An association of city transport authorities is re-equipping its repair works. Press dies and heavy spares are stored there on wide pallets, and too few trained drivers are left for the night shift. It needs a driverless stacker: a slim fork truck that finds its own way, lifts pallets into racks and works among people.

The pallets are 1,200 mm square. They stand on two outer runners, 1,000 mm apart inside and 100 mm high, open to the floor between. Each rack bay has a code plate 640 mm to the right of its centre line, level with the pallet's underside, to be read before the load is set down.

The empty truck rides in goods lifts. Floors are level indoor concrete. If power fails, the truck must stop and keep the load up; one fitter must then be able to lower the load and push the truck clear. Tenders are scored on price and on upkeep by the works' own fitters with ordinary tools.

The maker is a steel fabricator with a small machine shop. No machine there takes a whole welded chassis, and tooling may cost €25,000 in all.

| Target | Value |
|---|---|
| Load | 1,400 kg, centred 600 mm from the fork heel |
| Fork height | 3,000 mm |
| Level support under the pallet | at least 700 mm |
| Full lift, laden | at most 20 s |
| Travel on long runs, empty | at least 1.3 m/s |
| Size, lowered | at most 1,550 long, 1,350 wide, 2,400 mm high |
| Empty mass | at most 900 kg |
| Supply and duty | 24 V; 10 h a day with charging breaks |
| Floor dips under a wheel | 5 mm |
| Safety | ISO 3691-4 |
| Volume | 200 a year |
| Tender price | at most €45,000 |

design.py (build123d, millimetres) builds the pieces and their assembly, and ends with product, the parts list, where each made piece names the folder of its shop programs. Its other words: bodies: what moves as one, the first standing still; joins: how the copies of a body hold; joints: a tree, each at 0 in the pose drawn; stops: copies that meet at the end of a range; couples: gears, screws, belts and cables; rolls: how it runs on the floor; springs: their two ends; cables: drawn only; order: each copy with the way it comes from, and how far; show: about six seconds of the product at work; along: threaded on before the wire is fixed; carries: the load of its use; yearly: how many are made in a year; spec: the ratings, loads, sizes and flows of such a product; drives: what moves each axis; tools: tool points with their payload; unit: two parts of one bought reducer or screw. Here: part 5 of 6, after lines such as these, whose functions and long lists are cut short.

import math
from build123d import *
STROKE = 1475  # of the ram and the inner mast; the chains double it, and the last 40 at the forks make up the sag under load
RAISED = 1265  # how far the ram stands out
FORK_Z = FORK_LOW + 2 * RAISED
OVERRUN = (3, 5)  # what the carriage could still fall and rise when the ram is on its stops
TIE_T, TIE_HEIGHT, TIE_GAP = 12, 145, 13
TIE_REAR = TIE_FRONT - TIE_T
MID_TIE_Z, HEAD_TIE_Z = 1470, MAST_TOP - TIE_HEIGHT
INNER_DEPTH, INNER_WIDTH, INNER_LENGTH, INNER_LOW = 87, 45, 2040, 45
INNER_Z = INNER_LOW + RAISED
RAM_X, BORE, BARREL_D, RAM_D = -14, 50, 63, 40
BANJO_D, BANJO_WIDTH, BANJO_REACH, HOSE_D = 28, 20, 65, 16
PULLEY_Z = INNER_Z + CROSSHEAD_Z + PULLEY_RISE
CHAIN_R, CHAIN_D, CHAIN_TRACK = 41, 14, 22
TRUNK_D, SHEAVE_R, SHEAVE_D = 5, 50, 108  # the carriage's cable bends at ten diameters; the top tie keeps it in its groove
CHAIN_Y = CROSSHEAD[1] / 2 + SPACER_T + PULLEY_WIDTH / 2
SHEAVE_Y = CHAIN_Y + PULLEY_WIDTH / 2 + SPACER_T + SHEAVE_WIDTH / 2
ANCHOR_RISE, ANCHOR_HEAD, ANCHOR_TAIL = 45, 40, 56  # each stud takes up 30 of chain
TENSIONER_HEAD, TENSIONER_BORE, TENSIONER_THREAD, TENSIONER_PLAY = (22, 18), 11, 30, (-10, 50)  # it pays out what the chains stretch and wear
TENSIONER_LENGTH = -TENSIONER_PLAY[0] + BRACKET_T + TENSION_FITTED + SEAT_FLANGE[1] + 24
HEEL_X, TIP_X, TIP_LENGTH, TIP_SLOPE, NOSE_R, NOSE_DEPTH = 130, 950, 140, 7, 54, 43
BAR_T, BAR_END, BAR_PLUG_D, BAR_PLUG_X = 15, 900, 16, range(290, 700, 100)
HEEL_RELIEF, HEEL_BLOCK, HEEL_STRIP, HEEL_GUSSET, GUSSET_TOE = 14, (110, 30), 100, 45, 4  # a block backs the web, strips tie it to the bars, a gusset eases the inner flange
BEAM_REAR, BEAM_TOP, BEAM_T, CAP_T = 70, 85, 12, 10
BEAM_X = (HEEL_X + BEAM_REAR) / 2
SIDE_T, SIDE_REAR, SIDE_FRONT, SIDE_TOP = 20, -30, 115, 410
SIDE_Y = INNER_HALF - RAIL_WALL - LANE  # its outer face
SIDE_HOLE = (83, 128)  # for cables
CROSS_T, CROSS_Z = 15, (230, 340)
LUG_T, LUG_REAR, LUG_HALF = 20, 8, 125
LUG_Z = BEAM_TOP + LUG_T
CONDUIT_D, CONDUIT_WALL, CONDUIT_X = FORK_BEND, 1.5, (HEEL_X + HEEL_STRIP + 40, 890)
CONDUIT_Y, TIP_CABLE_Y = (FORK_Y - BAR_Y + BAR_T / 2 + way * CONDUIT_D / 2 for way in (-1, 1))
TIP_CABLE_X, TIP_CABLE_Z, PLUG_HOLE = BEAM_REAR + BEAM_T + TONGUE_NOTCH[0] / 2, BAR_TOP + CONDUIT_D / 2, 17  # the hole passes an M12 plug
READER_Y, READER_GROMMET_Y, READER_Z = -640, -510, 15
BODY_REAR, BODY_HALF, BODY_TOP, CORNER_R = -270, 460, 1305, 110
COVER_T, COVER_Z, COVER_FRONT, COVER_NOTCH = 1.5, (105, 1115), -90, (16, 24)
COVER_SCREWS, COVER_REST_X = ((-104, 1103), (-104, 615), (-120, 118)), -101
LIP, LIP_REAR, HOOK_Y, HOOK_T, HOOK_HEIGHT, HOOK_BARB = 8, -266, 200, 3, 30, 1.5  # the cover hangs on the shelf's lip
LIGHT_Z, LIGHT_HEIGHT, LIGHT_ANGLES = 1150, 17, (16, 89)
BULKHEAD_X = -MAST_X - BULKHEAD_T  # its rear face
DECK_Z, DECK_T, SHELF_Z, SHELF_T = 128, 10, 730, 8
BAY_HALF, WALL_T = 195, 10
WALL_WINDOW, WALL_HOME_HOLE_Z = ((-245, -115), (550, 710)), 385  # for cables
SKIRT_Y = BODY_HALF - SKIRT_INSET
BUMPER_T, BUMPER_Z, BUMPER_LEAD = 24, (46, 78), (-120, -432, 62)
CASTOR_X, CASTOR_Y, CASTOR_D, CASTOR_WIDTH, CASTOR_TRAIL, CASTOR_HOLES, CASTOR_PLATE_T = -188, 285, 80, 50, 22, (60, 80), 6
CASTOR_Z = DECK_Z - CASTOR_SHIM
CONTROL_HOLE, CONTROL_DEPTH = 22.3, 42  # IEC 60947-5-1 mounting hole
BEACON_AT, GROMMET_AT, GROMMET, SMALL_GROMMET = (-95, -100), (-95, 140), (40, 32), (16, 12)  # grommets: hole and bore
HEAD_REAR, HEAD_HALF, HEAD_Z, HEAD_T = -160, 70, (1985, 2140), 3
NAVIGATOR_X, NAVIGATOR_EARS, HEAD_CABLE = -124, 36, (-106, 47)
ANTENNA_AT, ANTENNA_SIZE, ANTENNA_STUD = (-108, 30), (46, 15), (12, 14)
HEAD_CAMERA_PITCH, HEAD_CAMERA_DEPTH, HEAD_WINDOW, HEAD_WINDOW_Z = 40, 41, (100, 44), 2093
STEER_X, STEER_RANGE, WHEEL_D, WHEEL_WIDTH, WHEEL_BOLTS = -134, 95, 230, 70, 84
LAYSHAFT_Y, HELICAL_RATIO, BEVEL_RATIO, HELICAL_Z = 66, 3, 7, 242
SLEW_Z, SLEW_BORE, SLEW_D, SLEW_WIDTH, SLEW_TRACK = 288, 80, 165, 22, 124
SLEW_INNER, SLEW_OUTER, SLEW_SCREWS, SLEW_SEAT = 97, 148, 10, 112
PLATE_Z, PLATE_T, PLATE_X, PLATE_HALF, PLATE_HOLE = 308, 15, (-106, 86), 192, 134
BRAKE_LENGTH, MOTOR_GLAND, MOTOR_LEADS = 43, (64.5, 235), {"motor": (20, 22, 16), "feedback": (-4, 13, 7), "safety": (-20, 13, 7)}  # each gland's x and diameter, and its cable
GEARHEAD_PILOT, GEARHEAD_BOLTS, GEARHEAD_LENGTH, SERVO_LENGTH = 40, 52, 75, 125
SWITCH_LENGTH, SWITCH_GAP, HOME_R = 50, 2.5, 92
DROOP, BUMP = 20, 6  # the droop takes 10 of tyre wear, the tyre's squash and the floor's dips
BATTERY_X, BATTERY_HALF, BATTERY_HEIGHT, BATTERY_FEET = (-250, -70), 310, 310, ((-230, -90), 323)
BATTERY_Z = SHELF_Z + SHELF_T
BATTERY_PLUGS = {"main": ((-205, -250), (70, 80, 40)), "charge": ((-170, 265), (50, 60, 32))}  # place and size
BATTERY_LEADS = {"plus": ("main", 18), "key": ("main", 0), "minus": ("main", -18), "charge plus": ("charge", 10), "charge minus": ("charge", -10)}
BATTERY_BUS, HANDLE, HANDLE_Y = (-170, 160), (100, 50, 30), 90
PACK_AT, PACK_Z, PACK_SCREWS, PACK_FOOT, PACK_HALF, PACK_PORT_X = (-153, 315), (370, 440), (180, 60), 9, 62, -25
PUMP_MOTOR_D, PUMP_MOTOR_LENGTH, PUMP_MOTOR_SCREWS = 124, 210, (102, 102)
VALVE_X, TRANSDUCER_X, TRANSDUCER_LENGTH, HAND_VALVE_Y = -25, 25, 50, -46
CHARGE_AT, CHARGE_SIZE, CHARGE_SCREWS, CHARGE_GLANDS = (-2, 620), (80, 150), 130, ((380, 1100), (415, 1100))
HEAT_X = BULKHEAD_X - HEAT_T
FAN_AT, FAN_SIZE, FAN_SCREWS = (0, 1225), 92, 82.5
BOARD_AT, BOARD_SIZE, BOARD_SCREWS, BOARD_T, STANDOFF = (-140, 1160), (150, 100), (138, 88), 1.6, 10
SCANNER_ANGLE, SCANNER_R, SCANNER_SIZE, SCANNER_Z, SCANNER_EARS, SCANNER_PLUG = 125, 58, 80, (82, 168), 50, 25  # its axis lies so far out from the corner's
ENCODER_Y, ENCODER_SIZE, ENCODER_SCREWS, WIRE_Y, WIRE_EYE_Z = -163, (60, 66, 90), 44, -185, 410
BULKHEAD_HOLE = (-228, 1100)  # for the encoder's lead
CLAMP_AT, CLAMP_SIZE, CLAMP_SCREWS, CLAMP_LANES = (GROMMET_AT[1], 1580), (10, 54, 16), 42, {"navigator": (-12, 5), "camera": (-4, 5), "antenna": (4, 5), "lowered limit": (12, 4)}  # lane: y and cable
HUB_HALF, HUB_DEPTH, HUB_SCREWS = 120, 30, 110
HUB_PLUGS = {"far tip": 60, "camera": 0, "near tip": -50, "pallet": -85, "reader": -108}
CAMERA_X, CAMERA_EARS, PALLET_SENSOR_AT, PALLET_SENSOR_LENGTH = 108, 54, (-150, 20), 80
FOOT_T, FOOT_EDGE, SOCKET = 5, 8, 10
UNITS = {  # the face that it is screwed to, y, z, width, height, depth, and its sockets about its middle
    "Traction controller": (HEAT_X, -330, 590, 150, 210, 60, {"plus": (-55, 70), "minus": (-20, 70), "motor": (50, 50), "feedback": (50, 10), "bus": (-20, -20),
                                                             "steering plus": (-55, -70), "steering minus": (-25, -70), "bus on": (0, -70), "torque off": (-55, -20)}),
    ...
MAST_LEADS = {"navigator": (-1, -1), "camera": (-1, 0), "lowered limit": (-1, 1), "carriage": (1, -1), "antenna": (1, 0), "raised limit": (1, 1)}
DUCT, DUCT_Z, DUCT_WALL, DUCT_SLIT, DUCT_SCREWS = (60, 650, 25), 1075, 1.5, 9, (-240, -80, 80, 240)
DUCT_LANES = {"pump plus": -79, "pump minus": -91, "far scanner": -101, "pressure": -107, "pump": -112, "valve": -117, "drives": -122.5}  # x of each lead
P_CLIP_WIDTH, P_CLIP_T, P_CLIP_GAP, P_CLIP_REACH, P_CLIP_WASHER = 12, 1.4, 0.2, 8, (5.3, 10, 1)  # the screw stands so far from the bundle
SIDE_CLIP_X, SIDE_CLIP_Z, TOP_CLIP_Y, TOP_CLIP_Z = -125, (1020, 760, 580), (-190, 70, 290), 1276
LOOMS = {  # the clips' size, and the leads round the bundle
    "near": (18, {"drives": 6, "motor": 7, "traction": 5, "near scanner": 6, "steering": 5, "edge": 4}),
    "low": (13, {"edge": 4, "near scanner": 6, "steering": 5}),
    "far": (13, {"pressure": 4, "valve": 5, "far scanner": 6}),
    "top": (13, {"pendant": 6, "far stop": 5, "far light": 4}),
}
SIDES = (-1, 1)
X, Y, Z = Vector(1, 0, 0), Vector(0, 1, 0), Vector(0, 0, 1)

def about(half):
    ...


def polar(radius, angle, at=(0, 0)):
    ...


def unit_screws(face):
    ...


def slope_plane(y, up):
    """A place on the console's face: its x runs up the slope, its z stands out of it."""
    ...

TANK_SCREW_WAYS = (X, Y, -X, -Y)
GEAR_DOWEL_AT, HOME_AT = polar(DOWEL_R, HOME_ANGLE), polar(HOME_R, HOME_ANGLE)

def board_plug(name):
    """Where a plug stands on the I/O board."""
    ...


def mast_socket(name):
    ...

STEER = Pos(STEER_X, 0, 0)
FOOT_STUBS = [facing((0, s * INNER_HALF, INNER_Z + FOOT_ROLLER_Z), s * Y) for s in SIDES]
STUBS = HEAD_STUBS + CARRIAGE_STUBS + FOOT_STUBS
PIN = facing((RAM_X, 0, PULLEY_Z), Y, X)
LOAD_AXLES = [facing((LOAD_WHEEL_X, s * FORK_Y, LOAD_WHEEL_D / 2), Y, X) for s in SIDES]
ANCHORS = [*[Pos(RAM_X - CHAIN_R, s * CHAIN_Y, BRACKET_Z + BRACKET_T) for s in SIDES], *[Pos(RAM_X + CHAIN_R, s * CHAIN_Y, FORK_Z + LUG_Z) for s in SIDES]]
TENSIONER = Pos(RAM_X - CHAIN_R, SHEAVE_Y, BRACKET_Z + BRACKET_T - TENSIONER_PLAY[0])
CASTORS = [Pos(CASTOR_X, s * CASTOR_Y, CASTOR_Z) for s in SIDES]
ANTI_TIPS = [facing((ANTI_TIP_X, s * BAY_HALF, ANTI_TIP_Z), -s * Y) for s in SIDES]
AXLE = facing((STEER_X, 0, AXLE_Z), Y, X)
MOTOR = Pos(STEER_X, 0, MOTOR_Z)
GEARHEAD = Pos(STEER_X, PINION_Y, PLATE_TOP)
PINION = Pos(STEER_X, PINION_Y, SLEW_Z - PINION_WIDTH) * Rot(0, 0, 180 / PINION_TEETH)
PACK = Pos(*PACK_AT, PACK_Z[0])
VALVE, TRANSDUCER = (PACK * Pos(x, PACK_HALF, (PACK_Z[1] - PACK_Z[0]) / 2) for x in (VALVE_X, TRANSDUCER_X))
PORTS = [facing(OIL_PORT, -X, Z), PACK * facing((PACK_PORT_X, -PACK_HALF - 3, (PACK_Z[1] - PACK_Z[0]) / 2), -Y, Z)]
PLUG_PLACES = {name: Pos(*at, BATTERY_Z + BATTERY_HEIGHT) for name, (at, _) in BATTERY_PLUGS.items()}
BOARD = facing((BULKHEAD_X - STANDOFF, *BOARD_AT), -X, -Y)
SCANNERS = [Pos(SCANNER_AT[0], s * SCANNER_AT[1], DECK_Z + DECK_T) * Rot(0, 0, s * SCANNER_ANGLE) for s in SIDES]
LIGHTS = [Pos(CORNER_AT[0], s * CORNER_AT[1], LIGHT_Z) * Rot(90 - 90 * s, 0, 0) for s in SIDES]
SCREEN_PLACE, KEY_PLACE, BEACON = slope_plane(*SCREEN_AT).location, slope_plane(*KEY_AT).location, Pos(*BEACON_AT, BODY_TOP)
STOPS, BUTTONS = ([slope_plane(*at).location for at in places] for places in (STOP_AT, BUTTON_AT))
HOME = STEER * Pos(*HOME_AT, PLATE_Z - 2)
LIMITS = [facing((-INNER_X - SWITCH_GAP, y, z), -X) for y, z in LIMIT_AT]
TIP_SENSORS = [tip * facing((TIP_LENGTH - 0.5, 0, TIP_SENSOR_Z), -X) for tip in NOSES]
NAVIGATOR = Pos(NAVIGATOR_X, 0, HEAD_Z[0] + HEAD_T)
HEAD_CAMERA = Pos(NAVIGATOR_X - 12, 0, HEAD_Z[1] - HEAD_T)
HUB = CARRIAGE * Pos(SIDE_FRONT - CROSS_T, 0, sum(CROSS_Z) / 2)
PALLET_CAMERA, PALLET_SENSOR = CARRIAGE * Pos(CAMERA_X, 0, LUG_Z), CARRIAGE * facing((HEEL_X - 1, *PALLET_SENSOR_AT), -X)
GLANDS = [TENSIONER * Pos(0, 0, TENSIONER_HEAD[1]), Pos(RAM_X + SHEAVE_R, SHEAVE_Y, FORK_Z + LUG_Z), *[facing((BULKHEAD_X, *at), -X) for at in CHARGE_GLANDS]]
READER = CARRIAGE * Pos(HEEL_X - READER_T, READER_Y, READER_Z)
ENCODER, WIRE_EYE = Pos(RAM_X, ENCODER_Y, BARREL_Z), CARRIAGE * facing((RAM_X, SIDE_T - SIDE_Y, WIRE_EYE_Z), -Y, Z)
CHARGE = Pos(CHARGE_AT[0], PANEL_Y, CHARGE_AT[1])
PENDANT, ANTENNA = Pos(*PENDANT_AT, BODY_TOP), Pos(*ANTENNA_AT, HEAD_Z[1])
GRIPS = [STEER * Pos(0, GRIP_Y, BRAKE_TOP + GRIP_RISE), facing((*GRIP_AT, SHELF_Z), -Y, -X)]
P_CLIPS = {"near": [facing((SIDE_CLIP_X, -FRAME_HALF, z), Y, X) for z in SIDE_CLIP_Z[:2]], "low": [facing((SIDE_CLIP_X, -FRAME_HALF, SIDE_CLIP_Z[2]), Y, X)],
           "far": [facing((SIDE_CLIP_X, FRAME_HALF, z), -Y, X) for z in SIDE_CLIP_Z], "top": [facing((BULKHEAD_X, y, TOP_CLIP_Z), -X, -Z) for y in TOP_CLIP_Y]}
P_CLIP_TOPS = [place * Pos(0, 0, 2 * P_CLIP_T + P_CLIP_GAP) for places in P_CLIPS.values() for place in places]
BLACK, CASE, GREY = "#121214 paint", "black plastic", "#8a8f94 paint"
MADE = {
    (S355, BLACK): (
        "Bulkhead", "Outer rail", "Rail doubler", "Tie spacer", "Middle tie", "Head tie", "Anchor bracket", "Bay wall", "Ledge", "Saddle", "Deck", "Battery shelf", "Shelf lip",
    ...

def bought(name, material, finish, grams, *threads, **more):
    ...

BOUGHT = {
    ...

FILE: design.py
    "Shelf trim": bought("self-adhesive rubber edge channel for 8 mm plate", "rubber EPDM", "black rubber", 13),
    "Cable clamp": bought("four-way cable clamp, 4 to 5 mm", "PA6", CASE, 8),
    "Motor cable clamp": bought("three-way strain relief clamp, 7 to 16 mm", "PA6", CASE, 16),
    "Cable duct": bought("wiring duct 25 x 60 with retaining lips", "PVC", "#8a8f94 plastic", 210),
    **{name: bought(f"nylon P-clip {LOOMS[loom][0]} mm, for M5", "PA66", CASE, 2) for name, loom in (("Large clip", "near"), ("Small clip", "far"))},
}


# ---------------------------------------------------------------- bodies, joins and order

def copies(name, last=1, first=1):
    return [f"{name}-{k}" for k in range(first, last + 1)]


def one(*names):
    return [f"{name}-1" for name in names]


def pairs(kind, firsts, seconds):
    """Joins each of the first copies to its share of the second."""
    count = max(len(firsts), len(seconds))
    return [[firsts[k * len(firsts) // count], seconds[k * len(seconds) // count], kind] for k in range(count)]


def welds(*links):
    """MIG fillets; rail strips, fork noses and wheel cheeks are butt-welded, and stubs and seams under bolted pieces are dressed flush."""
    return [join for firsts, seconds in links for join in pairs("weld", firsts, seconds)]


def hinge(name, on, at, axis, **more):
    return {"name": name, "type": "hinge", "on": on, "moves": name, "at": list(at), "axis": list(axis), **more}


def put(names, way=None, travel=0):
    return {"put": names, **({"from": list(way), "travel": travel} if way else {})}


def lead(names, *moves):
    return {"put": names, "path": [list(move) for move in moves]}


def put_each_side(name, count, way, travel, first=1):
    """The near copies from the mirrored way, then the far ones."""
    half = count // 2
    return [put(copies(name, first + (k + 1) * half - 1, first + k * half), Vector(way.X, side * way.Y, way.Z), travel) for k, side in enumerate(SIDES)]


def group(name, *steps):
    return {"group": name, "steps": list(steps)}


def fit_roller(stub, roller, way):
    return [put([f"{roller[0]} inner ring-{roller[1]}", f"{roller[0]}-{roller[1]}"], way, 30), *[put([f"{name}-{stub}"], way, 10) for name in ("Circlip", "Pad shim", "Thrust pad")]]


def fit_bearing(place, k, way):
    return put([f"{place} bearing inner ring-{k}", f"{place} bearing outer ring-{k}"], way, 20)


NAMED_SIDES = list(enumerate(("near", "far"), 1))
ROLLER_NAMES = [f"{side} head roller" for _, side in NAMED_SIDES] + [f"{side} {height} roller" for _, side in NAMED_SIDES for height in ("low", "high")]
SLOPE_OUT = slope_plane(0, 0).z_dir
RAILS, INNER_RAILS, WALLS, LEGS, FORKS = (copies(name, 2) for name in ("Outer rail", "Inner rail", "Bay wall", "Leg", "Fork"))
PANELS, CARRIAGE_SIDES, BEAM_PLATES = one("Near side panel", "Far side panel"), copies("Carriage side", 2), one("Beam back", "Beam front")
STUB_COPIES = copies("Roller stub", 2) + copies("Carriage stub", 4) + copies("Roller stub", 4, 3)

BODIES = {
    "frame": one("Bulkhead"),
    "inner mast": [*INNER_RAILS, *copies("Rail strip", 4), *one("Foot tie", "Top tie", "Ram", "Crosshead", "Pulley pin"), *copies("Top tie end", 2),
                   *copies("Tie screw", 4), *copies("Roller stub", 4, 3), *copies("Foot roller inner ring", 2), *copies("Circlip", 10, 7),
                   *copies("Pad shim", 8, 7), *copies("Thrust pad", 8, 7), *copies("Crosshead screw", 2), *copies("Crosshead set screw", 2),
                   *copies("Pulley bearing inner ring", 4), *copies("Pulley spacer", 6)],
    "carriage": [*BEAM_PLATES, *one("Beam cap", "Beam sole", "Chain lug", "Carriage cross plate", "Carriage hub", "Pallet camera", "Pallet sensor", "Pallet sensor nut"),
                 *one("Reader box", "Code reader", "Reader lid", "Wire eye"), "Small grommet-2", "Cable gland-2",
                 *[copy for name in ("Carriage side", "Beam end", "Fork", "Heel block", "Heel gusset", "Fork conduit", "Fork tip", "Fork nose", "Tip sensor", "Hub screw", "Camera screw",
                                     "Reader screw", "Reader lid screw", "Reader lid rear screw") for copy in copies(name, 2)],
                 *[copy for name in ("Roller inner ring", "Circlip", "Pad shim", "Thrust pad") for copy in copies(name, 6, 3)],
                 *copies("Fork bar", 4), *copies("Heel strip", 4), *copies("Carriage stub", 4), *copies("Sensor nut", 2), *[copy for name in ("Chain anchor", "Anchor nut", "Anchor lock nut", "Split pin") for copy in copies(name, 4, 3)]],
    "drive carrier": [*one("Drive plate", "Slewing outer ring", "Home switch", "Steering gearhead", "Steering servo"), *copies("Guide sleeve", 4), *copies("Guide bush", 8),
                      *copies("Outer ring screw", SLEW_SCREWS), *copies("Gearhead screw", 4), *copies("Stop dowel", 2), "Sensor nut-3"],
    "steering": [*one("Gearbox housing", "Slewing inner ring", "Steering gear", "Axle seal", "Motor adapter", "Traction motor", "Traction stator", "Brake", "Brake lever", "Motor encoder"),
                 *one("Cable bracket", "Motor cable clamp"), *copies("Cable bracket screw", 2), *copies("Motor clamp screw", 2),
                 "Stop dowel-3", *copies("Inner ring screw", SLEW_SCREWS), *copies("Axle bearing", 2), *copies("Motor bearing", 2), *copies("Motor screw", 4)],
    "pinion": one("Steering shaft", "Steering pinion", "Pinion washer", "Pinion screw"),
    "traction": [*one("Gearbox axle", "Drive wheel", "Drive tyre"), *copies("Wheel screw", 5)],
    "layshaft": one("Gearbox layshaft"),
    "rotor": [*one("Traction rotor", "Gearbox input", "Input screw"), *copies("Brake disc", 2)],
    "tensioner": one("Cable tensioner", "Tensioner seat", "Tensioner nut", "Cable gland"),
    "sheave": one("Cable sheave"),
    **{name: [f"Roller-{k}"] for k, name in enumerate(ROLLER_NAMES, 1)},
    **{f"{side} {name}": members for k, side in NAMED_SIDES for name, members in {
        "foot roller": [f"Foot roller-{k}"],
        "pulley": [f"Chain pulley-{k}", *copies("Pulley bearing outer ring", 2 * k, 2 * k - 1)],
        "load wheel": [f"Load hub-{k}", f"Load tyre-{k}", *copies("Load bearing outer ring", 2 * k, 2 * k - 1)],
        "anti-tip roller": [f"Anti-tip roller-{k}"],
        "castor": [f"Castor fork-{k}"],
        "castor wheel": [f"Castor wheel-{k}"]}.items()},
}

JOINS = [
    *welds((one("Bulkhead"), RAILS), (one("Bulkhead"), WALLS), (one("Bulkhead"), copies("Deck", 2)), (one("Bulkhead"), one("Battery shelf")), (one("Bulkhead"), PANELS),
           (one("Bulkhead"), copies("Leg post", 2)), (RAILS, copies("Leg post", 2)), (RAILS, copies("Rail doubler", 2)), (RAILS, copies("Roller stub", 2)), (RAILS, PANELS),
           (RAILS, copies("Tie spacer", 2)), (RAILS, copies("Tie spacer", 4, 3)), (one("Middle tie", "Head tie"), copies("Tie spacer", 4)), (one("Middle tie"), one("Anchor bracket")),
           (WALLS, copies("Ledge", 2)), (WALLS, one("Saddle")), (WALLS, one("Bay front")), (WALLS, one("Wheel guard")), (one("Saddle"), one("Wheel guard")),
           (WALLS, copies("Deck", 2)), (WALLS, one("Battery shelf")), (one("Battery shelf"), one("Shelf lip")), (LEGS, copies("Leg post", 2)), (LEGS, RAILS),
           (LEGS, copies("Skirt block", 2)), (LEGS, copies("Wheel cheek", 4)), (copies("Wheel cheek", 4), copies("Leg web", 2))),
    *welds((INNER_RAILS, copies("Rail strip", 4)), (INNER_RAILS, one("Foot tie")), (INNER_RAILS, copies("Roller stub", 4, 3)),
           (one("Top tie"), copies("Top tie end", 2))),
    *welds((CARRIAGE_SIDES, one("Beam back")), (CARRIAGE_SIDES, one("Beam cap")), (CARRIAGE_SIDES, one("Carriage cross plate")), (CARRIAGE_SIDES, copies("Carriage stub", 4)),
           *[([plate], others) for plate in BEAM_PLATES for others in (one("Beam cap", "Beam sole"), copies("Beam end", 2), copies("Fork bar", 4), FORKS, copies("Heel block", 2))],
           (one("Beam cap"), one("Chain lug")), (FORKS, copies("Heel block", 2)), (FORKS, copies("Fork bar", 4)), (FORKS, copies("Fork tip", 2)),
           (FORKS, copies("Heel strip", 4)), (copies("Fork bar", 4), copies("Heel strip", 4)), (FORKS, copies("Heel gusset", 2)), (one("Beam front"), copies("Heel gusset", 2)),
           (FORKS, copies("Fork nose", 2)), (copies("Fork tip", 2), copies("Fork nose", 2)), (one("Beam front", "Beam cap", "Beam end"), one("Reader box"))),
    *welds((one("Drive plate"), copies("Guide sleeve", 4)), (one("Console band"), one("Console top")), (one("Cover"), copies("Cover hook", 2))),
    *pairs("press", CARRIAGE_SIDES, copies("Carriage stub", 4)),
    *pairs("press", STUB_COPIES, copies("Thrust pad", 8)),
    *pairs("snap", STUB_COPIES, copies("Circlip", 8)),
    *pairs("snap", one("Pulley pin"), copies("Circlip", 10, 9)),
    *pairs("press", copies("Chain pulley", 2), copies("Pulley bearing outer ring", 4)),
    *pairs("press", copies("Load hub", 2), copies("Load bearing outer ring", 4)),
    *pairs("glue", FORKS, copies("Fork conduit", 2)),
    *pairs("press", copies("Guide sleeve", 4) * 2, copies("Guide bush", 8)),
    *pairs("press", one("Drive plate", "Drive plate", "Steering gear"), copies("Stop dowel", 3)),
    *pairs("glue", one("Console band"), copies("Light bar", 2)),
    ["Skirt-1", "Safety edge-1", "glue"],
    *pairs("snap", one("Console top", "Head bracket", "Reader box"), one("Grommet") + copies("Small grommet", 2)),
    *pairs("snap", one("Bay wall", "Bulkhead"), one("Wall grommet", "Bulkhead grommet")),
    *pairs("glue", WALLS, copies("Window trim", 2)),
    *pairs("glue", one("Battery shelf"), copies("Shelf trim", 2)),
]

ORDER = [
    # The chassis with the outer mast
    put(one("Bulkhead")), put(RAILS, X, 150), put(copies("Rail doubler", 2), X, 50), put(copies("Tie spacer", 4), -X, 50), put(one("Middle tie", "Head tie"), -X, 50),
    put(one("Anchor bracket"), X, 150), *put_each_side("Roller stub", 2, -Y, 80), put(WALLS, -X, 100), put(one("Battery shelf"), Z, 600), put(one("Shelf lip"), Z, 20),
    put(one("Saddle"), X, 120), put(one("Bay front", "Wheel guard"), X, 120), put(copies("Ledge", 2), -X, 230), put(copies("Deck", 2), -X, 220),
    # Each post is welded all round on its leg before the two go onto the rail
    *[step for k, side in NAMED_SIDES for step in (
        group(f"{side} leg", put([f"Leg-{k}"]), put([f"Leg post-{k}"], Z, 30), put([f"Skirt block-{k}"], Z, 30), put(copies("Wheel cheek", 2 * k, 2 * k - 1), X, 30), put([f"Leg web-{k}"], X, 30)),
        put([f"@{side} leg"], X, 150))],
    put(PANELS, X, 250),
    *[step for k, side in enumerate(SIDES, 1) for step in fit_roller(k, ("Roller", k), -side * Y)],
    put(one("Cylinder barrel", "Ram"), X, 150), put(one("Cylinder screw"), -Z, 80),
    # The inner mast slides in from below
    group("inner mast", put(one("Foot tie")), put(INNER_RAILS, Z, 50), *put_each_side("Rail strip", 4, Y, 50), *put_each_side("Roller stub", 2, Y, 50, 3),
          *[step for k, side in enumerate(SIDES, 1) for step in fit_roller(6 + k, ("Foot roller", k), side * Y)]),
    put(["@inner mast"], -Z, INNER_Z + INNER_LENGTH),
    lead(one("Cylinder cradle"), -Z * 100, -X * 100), put(one("Cradle shim"), -Z, 100), put(one("U-bolt"), X, 160), put(copies("U-bolt nut", 2), -X, 30),
    # The carriage comes down into it
    group("carriage", put(one("Beam back")), put(copies("Fork bar", 4), X, 100), put(one("Beam sole"), X, 60), put(copies("Beam end", 2), X, 60), lead(FORKS, X * (BEAM_T + 2), Z * 100),
          *[lead([f"Heel strip-{k}"], -side * Y * 20, -Z * 60) for k, side in enumerate(SIDES * 2, 1)], put(copies("Heel block", 2), Z, 80),
          put(one("Beam front"), Z, 150), put(copies("Heel gusset", 2), -Z, 30), put(one("Beam cap"), Z, 50), put(copies("Fork nose", 2), X, 50), put(copies("Fork tip", 2), Z, 50),
          put(one("Chain lug"), Z, 50), put(one("Reader box"), -Y, 50), put(CARRIAGE_SIDES, -X, 150), put(one("Carriage cross plate"), X, 50), *put_each_side("Carriage stub", 4, Y, 50),
          *[step for k, side in enumerate((-1, -1, 1, 1), 3) for step in fit_roller(k, ("Roller", k), side * Y)],
          *[lead([f"Fork conduit-{k}"], side * Y * 20, -Z * 60) for k, side in enumerate(SIDES, 1)],
          put(copies("Tip sensor", 2), X, 60), put(copies("Sensor nut", 2), -X, 50), put(one("Wire eye"), Y, 20),
          put(one("Pallet camera"), Z, 50), put(copies("Camera screw", 2), Z, 40), put(one("Pallet sensor"), -X, 70), put(one("Pallet sensor nut"), -X, 30),
          put(one("Carriage hub"), -X, 120), put(copies("Hub screw", 2), -X, 50), put(["Small grommet-2", "Cable gland-2"], Z, 20), put(one("Code reader"), -X, 80),
          put(copies("Reader screw", 2), X, 20), put(one("Reader lid"), -Y, 80), put(copies("Reader lid screw", 2), -Y, 20), put(copies("Reader lid rear screw", 2), -X, 20)),
    put(["@carriage"], Z, 900),
    *[group(f"{side} pulley", put([f"Chain pulley-{k}"]), fit_bearing("Pulley", 2 * k - 1, -Y), put([f"Pulley spacer-{k + 2}"], Y, 30), fit_bearing("Pulley", 2 * k, Y))
      for k, side in NAMED_SIDES],
    group("crosshead", put(one("Crosshead")), put(one("Pulley pin"), Y, 180), put(["Crosshead set screw-2"], X, 20), *put_each_side("Pulley spacer", 2, Y, 90),
          put(["@near pulley"], -Y, 50), put(["@far pulley"], Y, 90), put(["Pulley spacer-5"], Y, 50), put(one("Cable sheave"), Y, 50), put(["Pulley spacer-6"], Y, 20),
          *put_each_side("Circlip", 2, Y, 10, 9)),
    put(["@crosshead"], Z, 200), put(one("Crosshead set screw"), X, 20),
    group("top tie", put(one("Top tie")), *put_each_side("Top tie end", 2, Y, 30)),
    put(["@top tie"], Z, 150), *put_each_side("Tie screw", 4, Y, 40), put(copies("Crosshead screw", 2), Z, 50),
    *[step for k in range(1, 5) for step in (group(f"anchor {k}", put([f"Chain anchor-{k}"]), put([f"Anchor nut-{k}"], -Z, 75)), put([f"@anchor {k}"], Z, 65))],
    lead(copies("Anchor lock nut", 2), -Z * 45, X * 150), put(copies("Anchor lock nut", 4, 3), -Z, 45), put(copies("Split pin", 2), X, 35), put(copies("Split pin", 4, 3), -X, 35),
    put(one("Cable tensioner"), Z, 150), put(one("Cable gland"), Z, 20), put(one("Tensioner spring"), -Z, 125), put(one("Tensioner seat"), -Z, 75), put(one("Tensioner nut"), -Z, 30),
    # Idle wheels
    *[step for k, side in NAMED_SIDES for step in (
        group(f"{side} load wheel", put([f"Load hub-{k}", f"Load tyre-{k}"]), fit_bearing("Load", 2 * k - 1, -Y), put([f"Load spacer-{k}"], Y, 95), fit_bearing("Load", 2 * k, Y)),
        put([f"@{side} load wheel"], Z, 90), put(copies("Shim", 2 * k, 2 * k - 1), Z, 70), put([f"Load pin-{k}"], SIDES[k - 1] * Y, 130),
        put([f"Anti-tip stud-{k}", f"Anti-tip roller-{k}"], -SIDES[k - 1] * Y, 30), *[put([f"Anti-tip {part}-{k}"], SIDES[k - 1] * Y, 20) for part in ("washer", "nut")],
        put([f"Castor shim-{k}"], -Z, 130), put([f"Castor {part}-{k}" for part in ("plate", "fork", "wheel")], -Z, 130))],
    put(copies("Load pin screw", 4), -Z, 30), put(copies("Castor screw", 8), -Z, 30),
    put(copies("Window trim", 2), Y, 20), *put_each_side("Shelf trim", 2, Vector(-1, 1, 0).normalized(), 30), put(one("Wall grommet"), Y, 20), put(one("Bulkhead grommet"), -X, 20),
    put(one("Wire encoder"), X, 150), put(copies("Encoder screw", 2), -Z, 70),
    # The drive unit is built on its plate, tried on its subframe, and slides in from behind; the gearbox's input pinion is first keyed and screwed to the motor's shaft
    group("motor", put([*one("Traction motor", "Traction stator", "Traction rotor", "Brake", "Brake lever", "Motor encoder"), *copies("Brake disc", 2), *copies("Motor bearing", 2)]),
          put(one("Gearbox input"), -Z, 40), put(one("Input screw"), -Z, 70)),
    group("steering gear", put(one("Steering gear")), put(["Stop dowel-3"], Z, 40)),
    group("drive unit", put(one("Drive plate")), put(copies("Guide sleeve", 4), Z, 170), put(copies("Guide bush", 4), -Z, 30), put(copies("Guide bush", 8, 5), Z, 30),
          put(copies("Stop dowel", 2), Z, 40), put(one("Slewing outer ring", "Slewing inner ring"), -Z, 30), put(copies("Outer ring screw", SLEW_SCREWS), -Z, 30),
          put(one("Steering gearhead", "Steering servo", "Steering shaft"), Z, 100), put(copies("Gearhead screw", 4), -Z, 30), put(one("Steering pinion"), -Z, 30),
          put(one("Pinion washer"), -Z, 10), put(one("Pinion screw"), -Z, 20), put(["@steering gear"], -Z, 40),
          put([*one("Gearbox housing", "Gearbox layshaft", "Gearbox axle", "Axle seal"), *copies("Axle bearing", 2)], -Z, 100),
          put(one("Home switch"), Z, 30), put(["Sensor nut-3"], Z, 40), put(one("Motor adapter"), Z, 50), put(copies("Inner ring screw", SLEW_SCREWS), Z, 90), put(["@motor"], Z, 120), put(copies("Motor screw", 4), Z, 30),
          put(one("Cable bracket"), Z, 30), put(copies("Cable bracket screw", 2), Z, 30), put(one("Motor cable clamp"), Y, 30), put(copies("Motor clamp screw", 2), Y, 30),
          put(one("Drive wheel", "Drive tyre"), -Y, 100), put(copies("Wheel screw", 5), -Y, 50),
          put(one("Subframe"), X, 260), put(copies("Guide post", 4), Z, 250), put(copies("Post nut", 4), -Z, 30)),
    put(copies("Subframe shim", 4), Z, 20), lead(["@drive unit"], -X * 14, Z * 26, -X * 260), put(copies("Subframe washer", 4), -Z, 20), put(copies("Subframe screw", 4), -Z, 60),
    lead(copies("Bump stop", 2), Z * 80, -X * 200), *put_each_side("Bump stop screw", 4, Y, 30),
    *[lead([f"{name}-{k + later}"], Z * up, -X * 220) for name, later, up in (("Suspension spring", 0, 202), ("Spring cap", 0, 90), ("Preload nut", 0, 75), ("Preload nut", 4, 60)) for k in (3, 4, 1, 2)],
    put(["Motor cable clamp-2"], -Z, 25), put(copies("Motor clamp screw", 4, 3), -Z, 28),
    # Hydraulics and electrics
    *put_each_side("Safety scanner", 2, Vector(polar(1, SCANNER_ANGLE)), 90), put(copies("Scanner screw", 4), Z, 20),
    group("power pack", put(one("Valve block")), put(one("Pump motor"), Z, 50), put(copies("Pump motor screw", 4), Z, 30), put(one("Oil tank"), -Z, 200),
          *[put([f"Tank screw-{k}"], way, 15) for k, way in enumerate(TANK_SCREW_WAYS, 1)], put(one("Pressure sensor"), Y, 30), put(one("Hand valve"), -X, 30),
          put(["Hose end-2"], -Y, 20), put(["Banjo bolt-2"], -Y, 40)),
    put(["@power pack"], -X, 220), put(copies("Pack screw", 4), -X, 220), put(one("Lowering valve"), Y, 85), put(one("Hose end"), -X, 20), put(one("Banjo bolt"), -X, 40),
    put(one("Heat plate"), -X, 220), put(copies("Heat plate screw", 4), -X, 30),
    put(one(*UNITS, "Fan") + copies("Cable gland", 4, 3), -X, 220),
    put(copies("Controller screw", len(unit_screws(HEAT_X))) + copies("Unit screw", len(unit_screws(BULKHEAD_X))) + copies("Fan screw", 4) + copies("Standoff", 6), -X, 40),
    put(one("IO board"), -X, 80), put(copies("Board screw", 6), -X, 20), put(one("Cable duct"), -X, 220), put(copies("Duct screw", len(DUCT_SCREWS)), -X, 70),
    *[lead([copy], place.z_axis.direction * 28, *[-X * 160] * (k <= 2 * len(SIDE_CLIP_Z))) for k, (clip, place) in enumerate(zip(copies("Large clip", 2) + copies("Small clip", 7), P_CLIP_TOPS), 1)
      for copy in (clip, f"Clip washer-{k}", f"Clip screw-{k}")],
    put([*one("Charging plate"), *copies("Charging contact", 2)], Y, 30), put(copies("Charging screw", 2), Y, 30),

    put(copies("Limit switch", 2) + one("Cable clamp"), -X, 50), put(copies("Sensor nut", 5, 4) + copies("Clamp screw", 2), -X, 20),
    put(one("Head bracket"), -X, 30), put(copies("Head screw", 2), -X, 20), put(one("Small grommet"), -Z, 20),
    put(one("Antenna"), Z, 30), put(one("Antenna nut"), -Z, 20), lead(one("Navigation scanner"), Z * 45, -X * 100),
    put(one("Obstacle camera"), -X, 80), put(copies("Head sensor screw", 2), -Z, 20), put(copies("Head sensor screw", 4, 3), Z, 20), put(one("Head cover"), -X, 90),
    *put_each_side("Head cover screw", 4, Y, 20),
    lead(one("Battery"), Z * (LIP + 2), -X * 220), put(copies("Battery screw", 4), Z, 20), put(one("Battery plug", "Charge plug"), Z, 25),
    # Covers
    put(one("Skirt"), -X, 340), put(copies("Skirt screw", 4), -X, 30), *put_each_side("Skirt screw", 4, Y, 30, 5), put(one("Safety edge"), -X, 340),
    group("console", put(one("Console band")), put(one("Console top"), Z, 50), *put_each_side("Light bar", 2, Vector(polar(1, -sum(LIGHT_ANGLES) / 2)), 40),
          put(one("Screen case", "Screen frame", "Screen glass"), SLOPE_OUT, 50), put(copies("Screen screw", 4), -SLOPE_OUT, 20),
          *[put([f"Stop button body-{k}", f"Stop button head-{k}"], SLOPE_OUT, 50) for k in (1, 2)], put(one("Key switch") + copies("Push button", 2), SLOPE_OUT, 50),
          put(copies("Panel nut", 5), -SLOPE_OUT, 45), put(one("Beacon", "Grommet", "Pendant socket"), Z, 40), put(copies("Panel nut", 7, 6), -Z, 30)),
    put(["@console"], -X, 340), *put_each_side("Console screw", 4, Y, 20), *put_each_side("Cover rest", 2, Y, 20),
    group("cover", put(one("Cover")), put(copies("Cover hook", 2), X, 20)), lead(["@cover"], Z * (HOOK_BARB + 0.3), -X * 200), *put_each_side("Cover screw", 2 * len(COVER_SCREWS), Y, 20),
]


# ---------------------------------------------------------------- cables

def cable(d, *course, finish="black rubber", bend=3.6, pulley=CHAIN_R):
    """Runs through these points, with its corners rounded to so many diameters. A name gives the body that carries the points after it."""
    body, stations = "frame", []
    for item in course:
        if isinstance(item, str):
            body = item
        else:
            stations.append((body, Vector(item)))
    ways = [(b - a).normalized() for (_, a), (_, b) in zip(stations, stations[1:])]
    marks = [(*stations[0], ways[0])]
    for (body, corner), before, after in zip(stations[1:], ways, ways[1:]):
        reach = (pulley if body == "inner mast" else bend * d) * math.tan(math.radians(before.get_angle(after)) / 2)
        marks += [(body, corner - before * reach, before), (body, corner + after * reach, after)]
    marks.append((*stations[-1], ways[-1]))
    marks = [mark for mark, later in zip(marks, marks[1:]) if (later[1] - mark[1]).length > 1] + marks[-1:]
    return {"d": d, "finish": finish, "through": [[body, [round(v, 2) for v in at], [round(v, 4) for v in way]] for body, at, way in marks]}


def spot(place, x=0, y=0, z=0):
    return (place * Pos(x, y, z)).position


def socket(unit, name, out):
    """A unit's socket, and the corner of its cable at x = out."""
    face, y, z, _, _, depth, sockets = UNITS[unit]
    y, z = y + sockets[name][0], z + sockets[name][1]
    return [(face - depth - SOCKET, y, z), (out, y, z)]


def plug(name, out, aside=0):
    at = spot(BOARD, *board_plug(name), BOARD_T) + Y * aside
    return [at, (out, at.Y, at.Z)]


def battery_lead(name, reach):
    """Out of a battery plug, toward the nearer side."""
    which, aside = BATTERY_LEADS[name]
    (_, y), (_, wide, high) = BATTERY_PLUGS[which]
    return [spot(PLUG_PLACES[which], aside, math.copysign(wide / 2 + out, y), high - 12) for out in (0, reach)]


def motor_lead(name, x, y, z):
    """Through the clamp under the shelf, round a level loop with its rear corner there, and down through the clamp on the brake. The loop rolls as the wheel steers."""
    lane, _, d = MOTOR_LEADS[name]
    gland, held = spot(MOTOR, lane, *MOTOR_GLAND), spot(GRIPS[1], lane, d / 2)
    top = spot(GRIPS[0], lane, d / 2)
    return [held - Y * 40, held + Y * 30, (x, y, z), (top.X, y, z), (top.X, top.Y, z), "steering", (top.X, top.Y, z - LOOP_BEND * d), top - Z * 16, gland + Z * 12, gland]


def ducted(name, *ys):
    return [(DUCT_LANES[name], y, DUCT_Z) for y in ys]


def through_duct(name, start, end, out, back):
    """In at the duct's near end from x = out, and out of its far end to x = back."""
    return [(out, start, DUCT_Z), *ducted(name, start, end), (back, end, DUCT_Z)]


def clipped(loom, name, reach=25):
    """Straight through all clips of a loom, in which the leads lie side by side round the wall."""
    size, leads = LOOMS[loom]
    angle, before = 0, None
    for other, d in leads.items():
        if before:
            a, b = (size - before) / 2, (size - d) / 2
            angle += math.degrees(math.acos((a ** 2 + b ** 2 - ((before + d) / 2) ** 2) / (2 * a * b)))
        before = d
        if other == name:
            break
    x, z = polar((size - d) / 2, angle, (-size / 2 - P_CLIP_REACH, size / 2 + P_CLIP_T))
    onward = Y if loom == "top" else -Z
    held = [spot(clip, x, 0, z) for clip in P_CLIPS[loom]]
    return [held[0] - onward * reach, *held, held[-1] + onward * reach]


def safety_lead(name, out, *course, d=5):
    return cable(d, *socket("Safety controller", name, out), *course, finish=YELLOW, bend=LOOP_BEND)


def behind(place, depth, reach):
    return [spot(place, z=-depth), spot(place, z=-depth - reach)]


def to(ends):
    return ends[::-1]


def mast_lead(name):
    """From the computer up through the grommet."""
    at, (x, y) = mast_socket(name), (c + k * pitch for c, k, pitch in zip(GROMMET_AT, MAST_LEADS[name], (4.5, 9)))
    return [at, at + Z * 25, (x, y, BODY_TOP - 25), (x, y, BODY_TOP + 35)]


def clamped_lead(name):
    y, d = CLAMP_LANES[name]
    return [*mast_lead(name), *[(TIE_REAR - d / 2, CLAMP_AT[0] + y, z) for z in (MID_TIE_Z - 20, MID_TIE_Z + TIE_HEIGHT + 20)]]


def over_pulley(y, radius=CHAIN_R):
    return ["inner mast", (RAM_X - radius, y, PULLEY_Z + radius), (RAM_X + radius, y, PULLEY_Z + radius), "carriage"]


def hub_lead(name, down):
    return [spot(HUB, -HUB_DEPTH / 2, HUB_PLUGS[name], z) for z in (-30 - SOCKET, -30 - SOCKET - down)]


def light_lead(k):
    return [spot(LIGHTS[k], *polar(CORNER_R - COVER_T - 5 - reach, 150)) for reach in (0, 70)]


def scanner_lead(k):
    return [spot(SCANNERS[k], SCANNER_PLUG, 0, SCANNER_Z[1] - DECK_Z - DECK_T + SOCKET + up) for up in (50, 0)]


def pump_lead(name, side):
    top, ends = spot(PACK, -30, side * 22, PACK_Z[1] - PACK_Z[0] + PUMP_MOTOR_LENGTH + 15), socket("Pump controller", name, PACK_AT[0] - 30)
    return [*ends, (*ends[1][:2], SHELF_Z - 5), top + Z * 27, top]


def charge_lead(gland, aside, out):
    x = CHARGE_AT[0] + aside
    return [(out, *gland), (x, *gland), (x, gland[0], CHARGE_AT[1]), spot(CHARGE, aside)]


def tip_lead(k, *course):
    y, slot, under = SIDES[k] * TIP_CABLE_Y, SIDES[k] * CONDUIT_Y, FORK_Z + TIP_CABLE_Z
    return cable(4, "carriage", *course, *[(SIDE_HOLE[0], SIDES[k] * out, FORK_Z + SIDE_HOLE[1] + 7) for out in (SIDE_Y - SIDE_T - 30, SIDE_Y + 20)],
                 (TIP_CABLE_X, y, FORK_Z + SIDE_HOLE[1]), (TIP_CABLE_X, y, under), (HEEL_X + HEEL_STRIP, y, under), (CONDUIT_X[0] - 10, slot, under), (BAR_END + 20, slot, under),
                 *[spot(TIP_SENSORS[k], z=SWITCH_LENGTH + reach) for reach in (30, 0)])


RED, BLUE, ORANGE, SIGNAL, YELLOW = "#b5231d rubber", "#1d3f8f rubber", "#e2701e rubber", "#4a4d52 rubber", "#d9b81c rubber"
ANCHOR_PIN, TRUNK_LOOP, TRUNK_BIGHT, HOSE_TOP, LOOP_BEND = ANCHOR_RISE + ANCHOR_HEAD, 58, 70, 610, 3.2
HOSE_ENDS = [spot(port, BANJO_REACH, 0, BANJO_WIDTH / 2) for port in PORTS]
ENCODER_PLUG, WELL_X = spot(ENCODER, 10 - ENCODER_SIZE[0] / 2, ENCODER_SIZE[1] / 2 - 10, ENCODER_SIZE[2] + SOCKET), -49
TENSIONER_FOOT = spot(TENSIONER, z=-TENSIONER_LENGTH)
LIMIT_PLUGS = [spot(switch, z=SWITCH_LENGTH - 3) for switch in LIMITS]  # angled

# Rails
#   Traction, 25.6 V 250 A: battery plug, main fuse, main contactor, then the traction controller (160 A peak) and the pump controller (170 A), in 35 mm2; the truck creeps while it lifts.
#     Their returns meet on the fuse box's minus bar. The steering drive (45 A peak) hangs on the traction controller's studs, behind its own 50 A fuse, in 10 mm2.
#     With the key off, the battery's own contactor is open and every stud is dead; its plugs pull out by hand.
#   Controls, 24 V 7 A: the fuse box's 10 A fuse, the key switch, the converter, the supply buffer, the I/O board; from there the computer (with the screen and the mast's sensors) and the safety controller.
#     The board fuses each branch, so that a pinched lead blows its own fuse and leaves the rail up.
#     When the key, the fuse or the battery's protection opens, the buffer holds the rail up until the truck stands. It charges at 1 A, and the truck waits until it is full.
#   Charge, 29.2 V 65 A, in 16 mm2: contact plate to the battery's own fuse and charge switch, which keeps the contacts dead until the truck has docked.
# Drivers and inputs
#   Traction motor: traction controller, 3 x 16 mm2, and a second cable for its encoder. Steering servo, its encoder and the home switch: steering drive.
#   Pump motor: pump controller, 35 mm2. Lowering valve (0.8 A), light bars, beacon, sounder and fan: outputs of the I/O board. Buttons and the key's second contact: its inputs.
#   Navigation scanner, obstacle camera, limit switches and the carriage's hub: computer. CAN runs from it to the board, the battery and the three controllers. Its radio has the antenna on the sensor head.
# Safety controller (ISO 3691-4, PL d), two channels on each yellow lead
#   In: stop buttons, scanners, safety edge, wheel speed, steering angle, fork height, lift pressure, the contactor's mirror contact, the key's mode, the buffer's ready contact, the hand control's enabling switch, and the tip sensors by safe bus through the computer's switch.
#   Out: torque off on both drives, the pump's enable, the contactor's coil (0.5 A), both brake coils (0.8 A each), and the lowering valve's supply.
#   A scanner stops the truck on a ramp of 0.8 m/s2; a stop button, the edge, a lost supply or a missed ramp cuts the drives and the contactor. A welded contact bars the reset.
#   The brake's first stage gives 0.14 g empty; the second joins it under load (together 10 % of the laden weight), or else at rest.
#   The forks carry a load at 300 mm, where the reader box is over the scanners' plane. Speed is held to 0.3 m/s with the forks higher than that, and forks first.
#   Pressure under the carriage's own weight means slack chains, and stops lowering and travel. The height encoder mutes this under 120 mm, where the ram comes onto its stop.
#   With the key at hand, the truck creeps, steers, lifts and lowers only while the enabling switch of a plugged-in hand control is held.
# Without power
#   With the cover off, the hand valve lets the load down, and the brake's lever frees the wheel so that the truck can be pushed.
CABLES = [
    cable(11, *battery_lead("plus", 130), *to(socket("Main fuse", "in", -187)), finish=RED),
    cable(11, *battery_lead("minus", 102), *to(socket("Main fuse", "minus", -223)), finish=BLUE),
    cable(11, *socket("Main fuse", "out", -180), *to(socket("Main contactor", "in", -180)), finish=RED),
    cable(11, *socket("Main contactor", "traction", -190), *to(socket("Traction controller", "plus", -190)), finish=RED),
    cable(11, *socket("Main fuse", "traction minus", -235), *to(socket("Traction controller", "minus", -235)), finish=BLUE),
    cable(11, *socket("Main contactor", "pump", -179), (-179, -376, 900), (-179, -376, DUCT_Z), *ducted("pump plus", -376, 412), (-179, 412, DUCT_Z), *to(socket("Pump controller", "plus", -179)), finish=RED),
    cable(11, *socket("Main fuse", "pump minus", -173), *through_duct("pump minus", -364, 368, -173, -179), *to(socket("Pump controller", "minus", -179)), finish=BLUE),
    cable(11, *pump_lead("motor plus", -1), finish=RED),
    cable(11, *pump_lead("motor minus", 1), finish=BLUE),
    cable(8, *battery_lead("charge plus", 15), (-160, CHARGE_GLANDS[0][0], CHARGE_GLANDS[0][1]), *charge_lead(CHARGE_GLANDS[0], -5, -100), finish=RED),
    cable(8, *battery_lead("charge minus", 15), (-180, 365, CHARGE_GLANDS[1][1]), (-180, *CHARGE_GLANDS[1]), *charge_lead(CHARGE_GLANDS[1], 5, -100), finish=BLUE),
    cable(16, *socket("Traction controller", "motor", -226), *motor_lead("motor", -226, 175, 700), finish=ORANGE, bend=LOOP_BEND),
    cable(7, *socket("Traction controller", "feedback", -195), *motor_lead("feedback", -202, 165, 715), finish=SIGNAL, bend=LOOP_BEND),
    cable(6, *socket("Traction controller", "steering plus", -170), *to(socket("Steering fuse", "in", -170)), finish=RED),
    cable(6, *socket("Steering fuse", "out", -155), *to(socket("Steering drive", "plus", -155)), finish=RED),
    cable(6, *socket("Traction controller", "steering minus", -170), *to(socket("Steering drive", "minus", -170)), finish=BLUE),
    cable(6, *socket("Traction controller", "bus on", -170), *to(socket("Steering drive", "bus", -170)), finish=SIGNAL),
    cable(10, *socket("Steering drive", "motor", -185), (-185, -262, 575), "drive carrier",
          *[spot(GEARHEAD, z=GEARHEAD_LENGTH + SERVO_LENGTH + SOCKET + up) for up in (42, 0)], finish=ORANGE),
    cable(4, *socket("Steering drive", "home", STEER_X - HOME_R), (STEER_X - HOME_R, 20 - BAY_HALF, WALL_HOME_HOLE_Z), "drive carrier",
          spot(STEER, -HOME_R, HOME_AT[1] / 2, WALL_HOME_HOLE_Z), spot(STEER, *HOME_AT, WALL_HOME_HOLE_Z), spot(HOME, z=SWITCH_LENGTH), finish=SIGNAL),
    cable(4, *socket("Main fuse", "controls", -135), (-190, -350, 1140), *to(behind(KEY_PLACE * Pos(-5, -3, 0), CONTROL_DEPTH, 20)), finish=RED),
    cable(4, *behind(KEY_PLACE * Pos(1, -6, 0), CONTROL_DEPTH, 20), (-190, -350, 1150), *to(socket("Converter", "plus", -155)), finish=RED),
    cable(4, *behind(KEY_PLACE * Pos(-5, 3, 0), CONTROL_DEPTH, 25), (-215, -310, 1120), *to(battery_lead("key", 20)), finish=SIGNAL),
    cable(4, *socket("Main fuse", "control minus", -138), *to(socket("Converter", "minus", -138)), finish=BLUE),
    cable(7, *socket("Converter", "out", -149), *to(socket("Supply buffer", "in", -149))),
    cable(7, *socket("Supply buffer", "out", -149), (-150, -325, 1222), *to(plug("supply", -125))),
    cable(6, *socket("Computer", "board", -150), *to(plug("computer", -150)), finish=SIGNAL),
    cable(5, *plug("valve", -153), (-153, -90, DUCT_Z), *ducted("valve", -90, 340), (-135, 358, 1090), (-135, 446, 1090), *clipped("far", "valve"), *[spot(VALVE, 0, 24, 34 + up) for up in (40, 0)]),
    cable(4, *light_lead(0), (-145, -150, 1190), *to(plug("near light", -125))),
    cable(4, *light_lead(1), (-110, 335, 1250), *to(clipped("top", "far light")), (-135, -225, 1245), (-135, -170, 1160), *to(plug("far light", -135))),
    cable(4, *behind(BEACON, 20, 35), (-115, -130, 1235), *to(plug("beacon", -115))),
    cable(3, (-80, -FAN_SIZE / 2, FAN_AT[1]), (-80, -62, FAN_AT[1]), (-105, -110, FAN_AT[1]), *to(plug("fan", -105))),
    cable(4, *socket("Sounder", "in", -123), (-123, -80, 1140), *to(plug("sounder", -123))),
    cable(4, *behind(KEY_PLACE * Pos(3, 5, 0), CONTROL_DEPTH, 30), *to(plug("key", -130))),
    *[cable(4, *behind(button, CONTROL_DEPTH, reach), *to(plug("buttons", out, aside))) for button, reach, out, aside in zip(BUTTONS, (18, 28), (-177, -170), (-2.5, 2.5))],
    safety_lead("board", -160, *to(plug("safety", -135)), d=6),
    safety_lead("buffer", -168, (-168, -295, 1225), *to(socket("Supply buffer", "ready", -150)), d=4),
    safety_lead("near stop", -150, *to(behind(STOPS[0], CONTROL_DEPTH, 20))),
    safety_lead("mode", -150, *to(behind(KEY_PLACE * Pos(6, 0, 0), CONTROL_DEPTH, 15)), d=4),
    safety_lead("far stop", -160, (-155, -282, 1255), (-75, -270, 1290), *clipped("top", "far stop", 50), (-125, 380, 1250), *to(behind(STOPS[1], CONTROL_DEPTH, 20))),
    safety_lead("pendant", -160, (-155, -256, 1250), (-80, -255, 1280), *clipped("top", "pendant", 35), (-75, 350, 1225), *to(behind(PENDANT, 30, 50)), d=6),
    safety_lead("near scanner", -175, (-172, -425, 1118), *clipped("near", "near scanner", 45), *clipped("low", "near scanner"), *scanner_lead(0), d=6),
    safety_lead("far scanner", -152, (-152, -308, DUCT_Z), *ducted("far scanner", -308, 345), (-115, 350, 1125), (-140, 444, 1125), *clipped("far", "far scanner"), (-205, 435, 500), *scanner_lead(1), d=6),
    safety_lead("edge", -185, (-165, -420, 1165), (-138, -449, 1120), *clipped("near", "edge", 45), *clipped("low", "edge"), (-140, -445, 300), (*BUMPER_LEAD[:2], 200), BUMPER_LEAD,
                (BUMPER_LEAD[0], -SKIRT_Y, BUMPER_LEAD[2]), d=4),
    safety_lead("contactor", -149, (-149, -345, 950), *to(socket("Main contactor", "coil", -155))),
    safety_lead("traction", -160, (-152, -420, 1105), *clipped("near", "traction", 45), (-165, -420, 600), *to(socket("Traction controller", "torque off", -165))),
    safety_lead("steering", -170, (-170, -400, 1140), (-150, -448, 1100), *clipped("near", "steering", 45), *clipped("low", "steering"), (-185, -400, 340), *to(socket("Steering drive", "torque off", -175))),
    safety_lead("pump", -146, (-146, -256, DUCT_Z), *ducted("pump", -256, 340), (-150, 345, 1000), *to(socket("Pump controller", "enable", -155)), d=4),
    safety_lead("motor", -156, (-146, -425, 1100), *clipped("near", "motor", 45), (-160, -330, 705), (-186, -230, 690), *motor_lead("safety", -205, 150, 685), d=7),
    safety_lead("pressure", -148, (-148, -282, DUCT_Z), *ducted("pressure", -282, 342), (-125, 347, 1112), (-143, 446, 1112), *clipped("far", "pressure"),
                *[spot(TRANSDUCER, 0, TRANSDUCER_LENGTH - 8, 25 + up) for up in (40, 0)], d=4),
    safety_lead("height", -147, (-147, *BULKHEAD_HOLE), *[(WELL_X, BULKHEAD_HOLE[0] + y, BULKHEAD_HOLE[1] - z) for y, z in ((0, 0), (90, 90))], ENCODER_PLUG + Z * 350, ENCODER_PLUG, d=4),
    safety_lead("computer", -150, *to(socket("Computer", "safety", -150))),
    cable(7, *[spot(SCREEN_PLACE, 0, 100, -30 - SOCKET - reach) for reach in (0, 43)], socket("Computer", "screen", 0)[0], finish=SIGNAL),
    cable(6, *socket("Computer", "drives", -150), (-150, 110, DUCT_Z), *ducted("drives", 85), *[Vector(at) - Z * 7 for at in ducted("drives", 40, -345)], (-128, -441, 1065),
          *clipped("near", "drives", 15), (-140, -438, 690), (-175, -400, 610), *to(socket("Traction controller", "bus", -175)), finish=SIGNAL),
    cable(6, *socket("Computer", "battery", BATTERY_BUS[0]), (*BATTERY_BUS, BATTERY_Z + BATTERY_HEIGHT + SOCKET), finish=SIGNAL),
    cable(6, *socket("Computer", "pump", -157), (-157, 390, 1135), *to(socket("Pump controller", "bus", -160)), finish=SIGNAL),
    cable(5, *clamped_lead("navigator"), (HEAD_CABLE[0], HEAD_CABLE[1] - 3, HEAD_Z[0] - 100), spot(NAVIGATOR, 18, HEAD_CABLE[1] - 3, 87),
          *[spot(NAVIGATOR, 18, 0, z) for z in (87, 55 + SOCKET)]),
    cable(5, *clamped_lead("camera"), *[(*polar(3, 150, HEAD_CABLE), HEAD_Z[0] + z) for z in (-100, 35)], *[spot(HEAD_CAMERA, 8, 40, z) for z in (-78, -HEAD_CAMERA_DEPTH - SOCKET)]),
    cable(5, *clamped_lead("antenna"), *[(*polar(3, 30, HEAD_CABLE), HEAD_Z[0] + z) for z in (-100, 90)], *to(behind(ANTENNA, ANTENNA_STUD[1], 15))),
    cable(4, *mast_lead("raised limit"), *[LIMIT_PLUGS[0] - step for step in ((0, 59, 80), (0, 59, 0), (0, 3, 0))]),
    cable(4, *clamped_lead("lowered limit"), *[LIMIT_PLUGS[1] - Z * down for down in (370, 3)]),
    # Single-pair Ethernet with 24 V, for running over sheaves; it hangs in a bight under its tensioner
    cable(TRUNK_D, *mast_lead("carriage"), *[TENSIONER_FOOT - step for step in ((20, TRUNK_BIGHT, 125), (0, TRUNK_BIGHT, 55), (0, 0, 40))], "tensioner", TENSIONER_FOOT, spot(GLANDS[0], z=25),
          *over_pulley(SHEAVE_Y, SHEAVE_R), *[spot(GLANDS[1], 0, y, -LUG_T - 35) for y in (0, TRUNK_LOOP)], spot(GLANDS[1], 0, TRUNK_LOOP, sum(CROSS_Z) / 2 - LUG_Z),
          *[spot(HUB, -HUB_DEPTH / 2, y) for y in (SHEAVE_Y + TRUNK_LOOP, HUB_HALF + SOCKET)], pulley=SHEAVE_R),
    cable(6, "carriage", *hub_lead("camera", 25), *[spot(PALLET_CAMERA, z=36 + SOCKET + up) for up in (25, 0)]),
    cable(4, "carriage", *hub_lead("pallet", 25), *[spot(PALLET_SENSOR, z=PALLET_SENSOR_LENGTH + out) + Z * up for out, up in ((20, 170), (20, 0), (0, 0))]),
    cable(5, "carriage", *hub_lead("reader", 122), (SIDE_HOLE[0], -SIDE_Y - 20, FORK_Z + SIDE_HOLE[1] - 5), *[(BEAM_X, y, FORK_Z + SIDE_HOLE[1] - 5) for y in (-300, READER_GROMMET_Y)],
          (BEAM_X, READER_GROMMET_Y, FORK_Z + READER_Z), spot(READER, -27, 25 + SOCKET)),
    tip_lead(0, *hub_lead("near tip", 50), (72, -70, FORK_Z + 160), (72, -140, FORK_Z + 150)),
    tip_lead(1, *hub_lead("far tip", 100)),
    cable(HOSE_D, HOSE_ENDS[0], *[(end.X, end.Y, HOSE_TOP) for end in HOSE_ENDS], HOSE_ENDS[1], bend=5.3),  # compact pressure hose DN10, 330 bar, arched through the bay wall's window
    *[cable(CHAIN_D, spot(ANCHORS[k], z=ANCHOR_PIN), *over_pulley(side * CHAIN_Y), spot(ANCHORS[k + 2], z=ANCHOR_PIN), finish="blackened steel")
      for k, side in enumerate(SIDES)],
    cable(1, spot(ENCODER, 0, WIRE_Y - ENCODER_Y, ENCODER_SIZE[2] + 12), "carriage", (RAM_X, WIRE_Y, FORK_Z + WIRE_EYE_Z - 9), finish="steel"),
]

product = {
    "name": "Driverless slim stacker",
    "yearly": 200,
    "pieces": {**{name: {"folder": name.lower().replace(" ", "_").replace("-", "_"), "material": material, "finish": finish}
                  for (material, finish), names in MADE.items() for name in names}, **BOUGHT},
    "bodies": BODIES,
    "joins": JOINS,

    "joints": [
        {"name": "lift", "type": "slide", "on": "frame", "moves": "inner mast", "at": [RAM_X, 0, INNER_Z], "axis": [0, 0, 1], "range": [-RAISED, STROKE - RAISED]},
        {"name": "carriage", "type": "slide", "on": "inner mast", "moves": "carriage", "at": [0, 0, FORK_Z], "axis": [0, 0, 1], "range": [-RAISED - OVERRUN[0], STROKE - RAISED + OVERRUN[1]]},
        {"name": "suspension", "type": "slide", "on": "frame", "moves": "drive carrier", "at": [STEER_X, 0, PLATE_Z], "axis": [0, 0, 1], "range": [-DROOP, BUMP]},  # follows the floor
        {"name": "tensioner", "type": "slide", "on": "frame", "moves": "tensioner", "at": list(TENSIONER.position), "axis": [0, 0, 1], "range": list(TENSIONER_PLAY)},  # hangs on the cable
        hinge("steering", "drive carrier", (STEER_X, 0, SLEW_Z), Z, range=about(STEER_RANGE)),
        hinge("pinion", "drive carrier", PINION.position, Z),
        hinge("traction", "steering", AXLE.position, Y),
        hinge("layshaft", "steering", (STEER_X, LAYSHAFT_Y, HELICAL_Z), Z),
        hinge("rotor", "steering", MOTOR.position, Z),
        hinge("sheave", "inner mast", spot(PIN, z=SHEAVE_Y), Y),
        *[hinge(name, "frame" if "head" in name else "carriage", stub.position, Y) for name, stub in zip(ROLLER_NAMES, STUBS)],
        *[joint for k, side in NAMED_SIDES for joint in (
            hinge(f"{side} foot roller", "inner mast", FOOT_STUBS[k - 1].position, Y),
            hinge(f"{side} pulley", "inner mast", spot(PIN, z=SIDES[k - 1] * CHAIN_Y), Y),
            hinge(f"{side} load wheel", "frame", LOAD_AXLES[k - 1].position, Y),
            hinge(f"{side} anti-tip roller", "frame", ANTI_TIPS[k - 1].position, Y),
            hinge(f"{side} castor", "frame", CASTORS[k - 1].position, Z),
            hinge(f"{side} castor wheel", f"{side} castor", spot(CASTORS[k - 1], -CASTOR_TRAIL, 0, CASTOR_D / 2 - CASTOR_Z), Y))],
    ],
    "stops": [
        *[{"joint": "lift", "at": at, "between": one("Ram", "Cylinder barrel")} for at in (-RAISED, STROKE - RAISED)],
        {"joint": "carriage", "at": -RAISED - OVERRUN[0], "between": one("Carriage side", "Foot tie")},
        {"joint": "carriage", "at": STROKE - RAISED + OVERRUN[1], "between": one("Carriage side", "Top tie")},
        {"joint": "suspension", "at": -DROOP, "between": one("Guide sleeve", "Subframe")},
        *[{"joint": "tensioner", "at": at, "between": one(name, "Anchor bracket")} for at, name in zip(TENSIONER_PLAY, ("Cable tensioner", "Tensioner seat"))],
        {"joint": "suspension", "at": BUMP, "between": one("Drive plate", "Bump stop")},
    ],
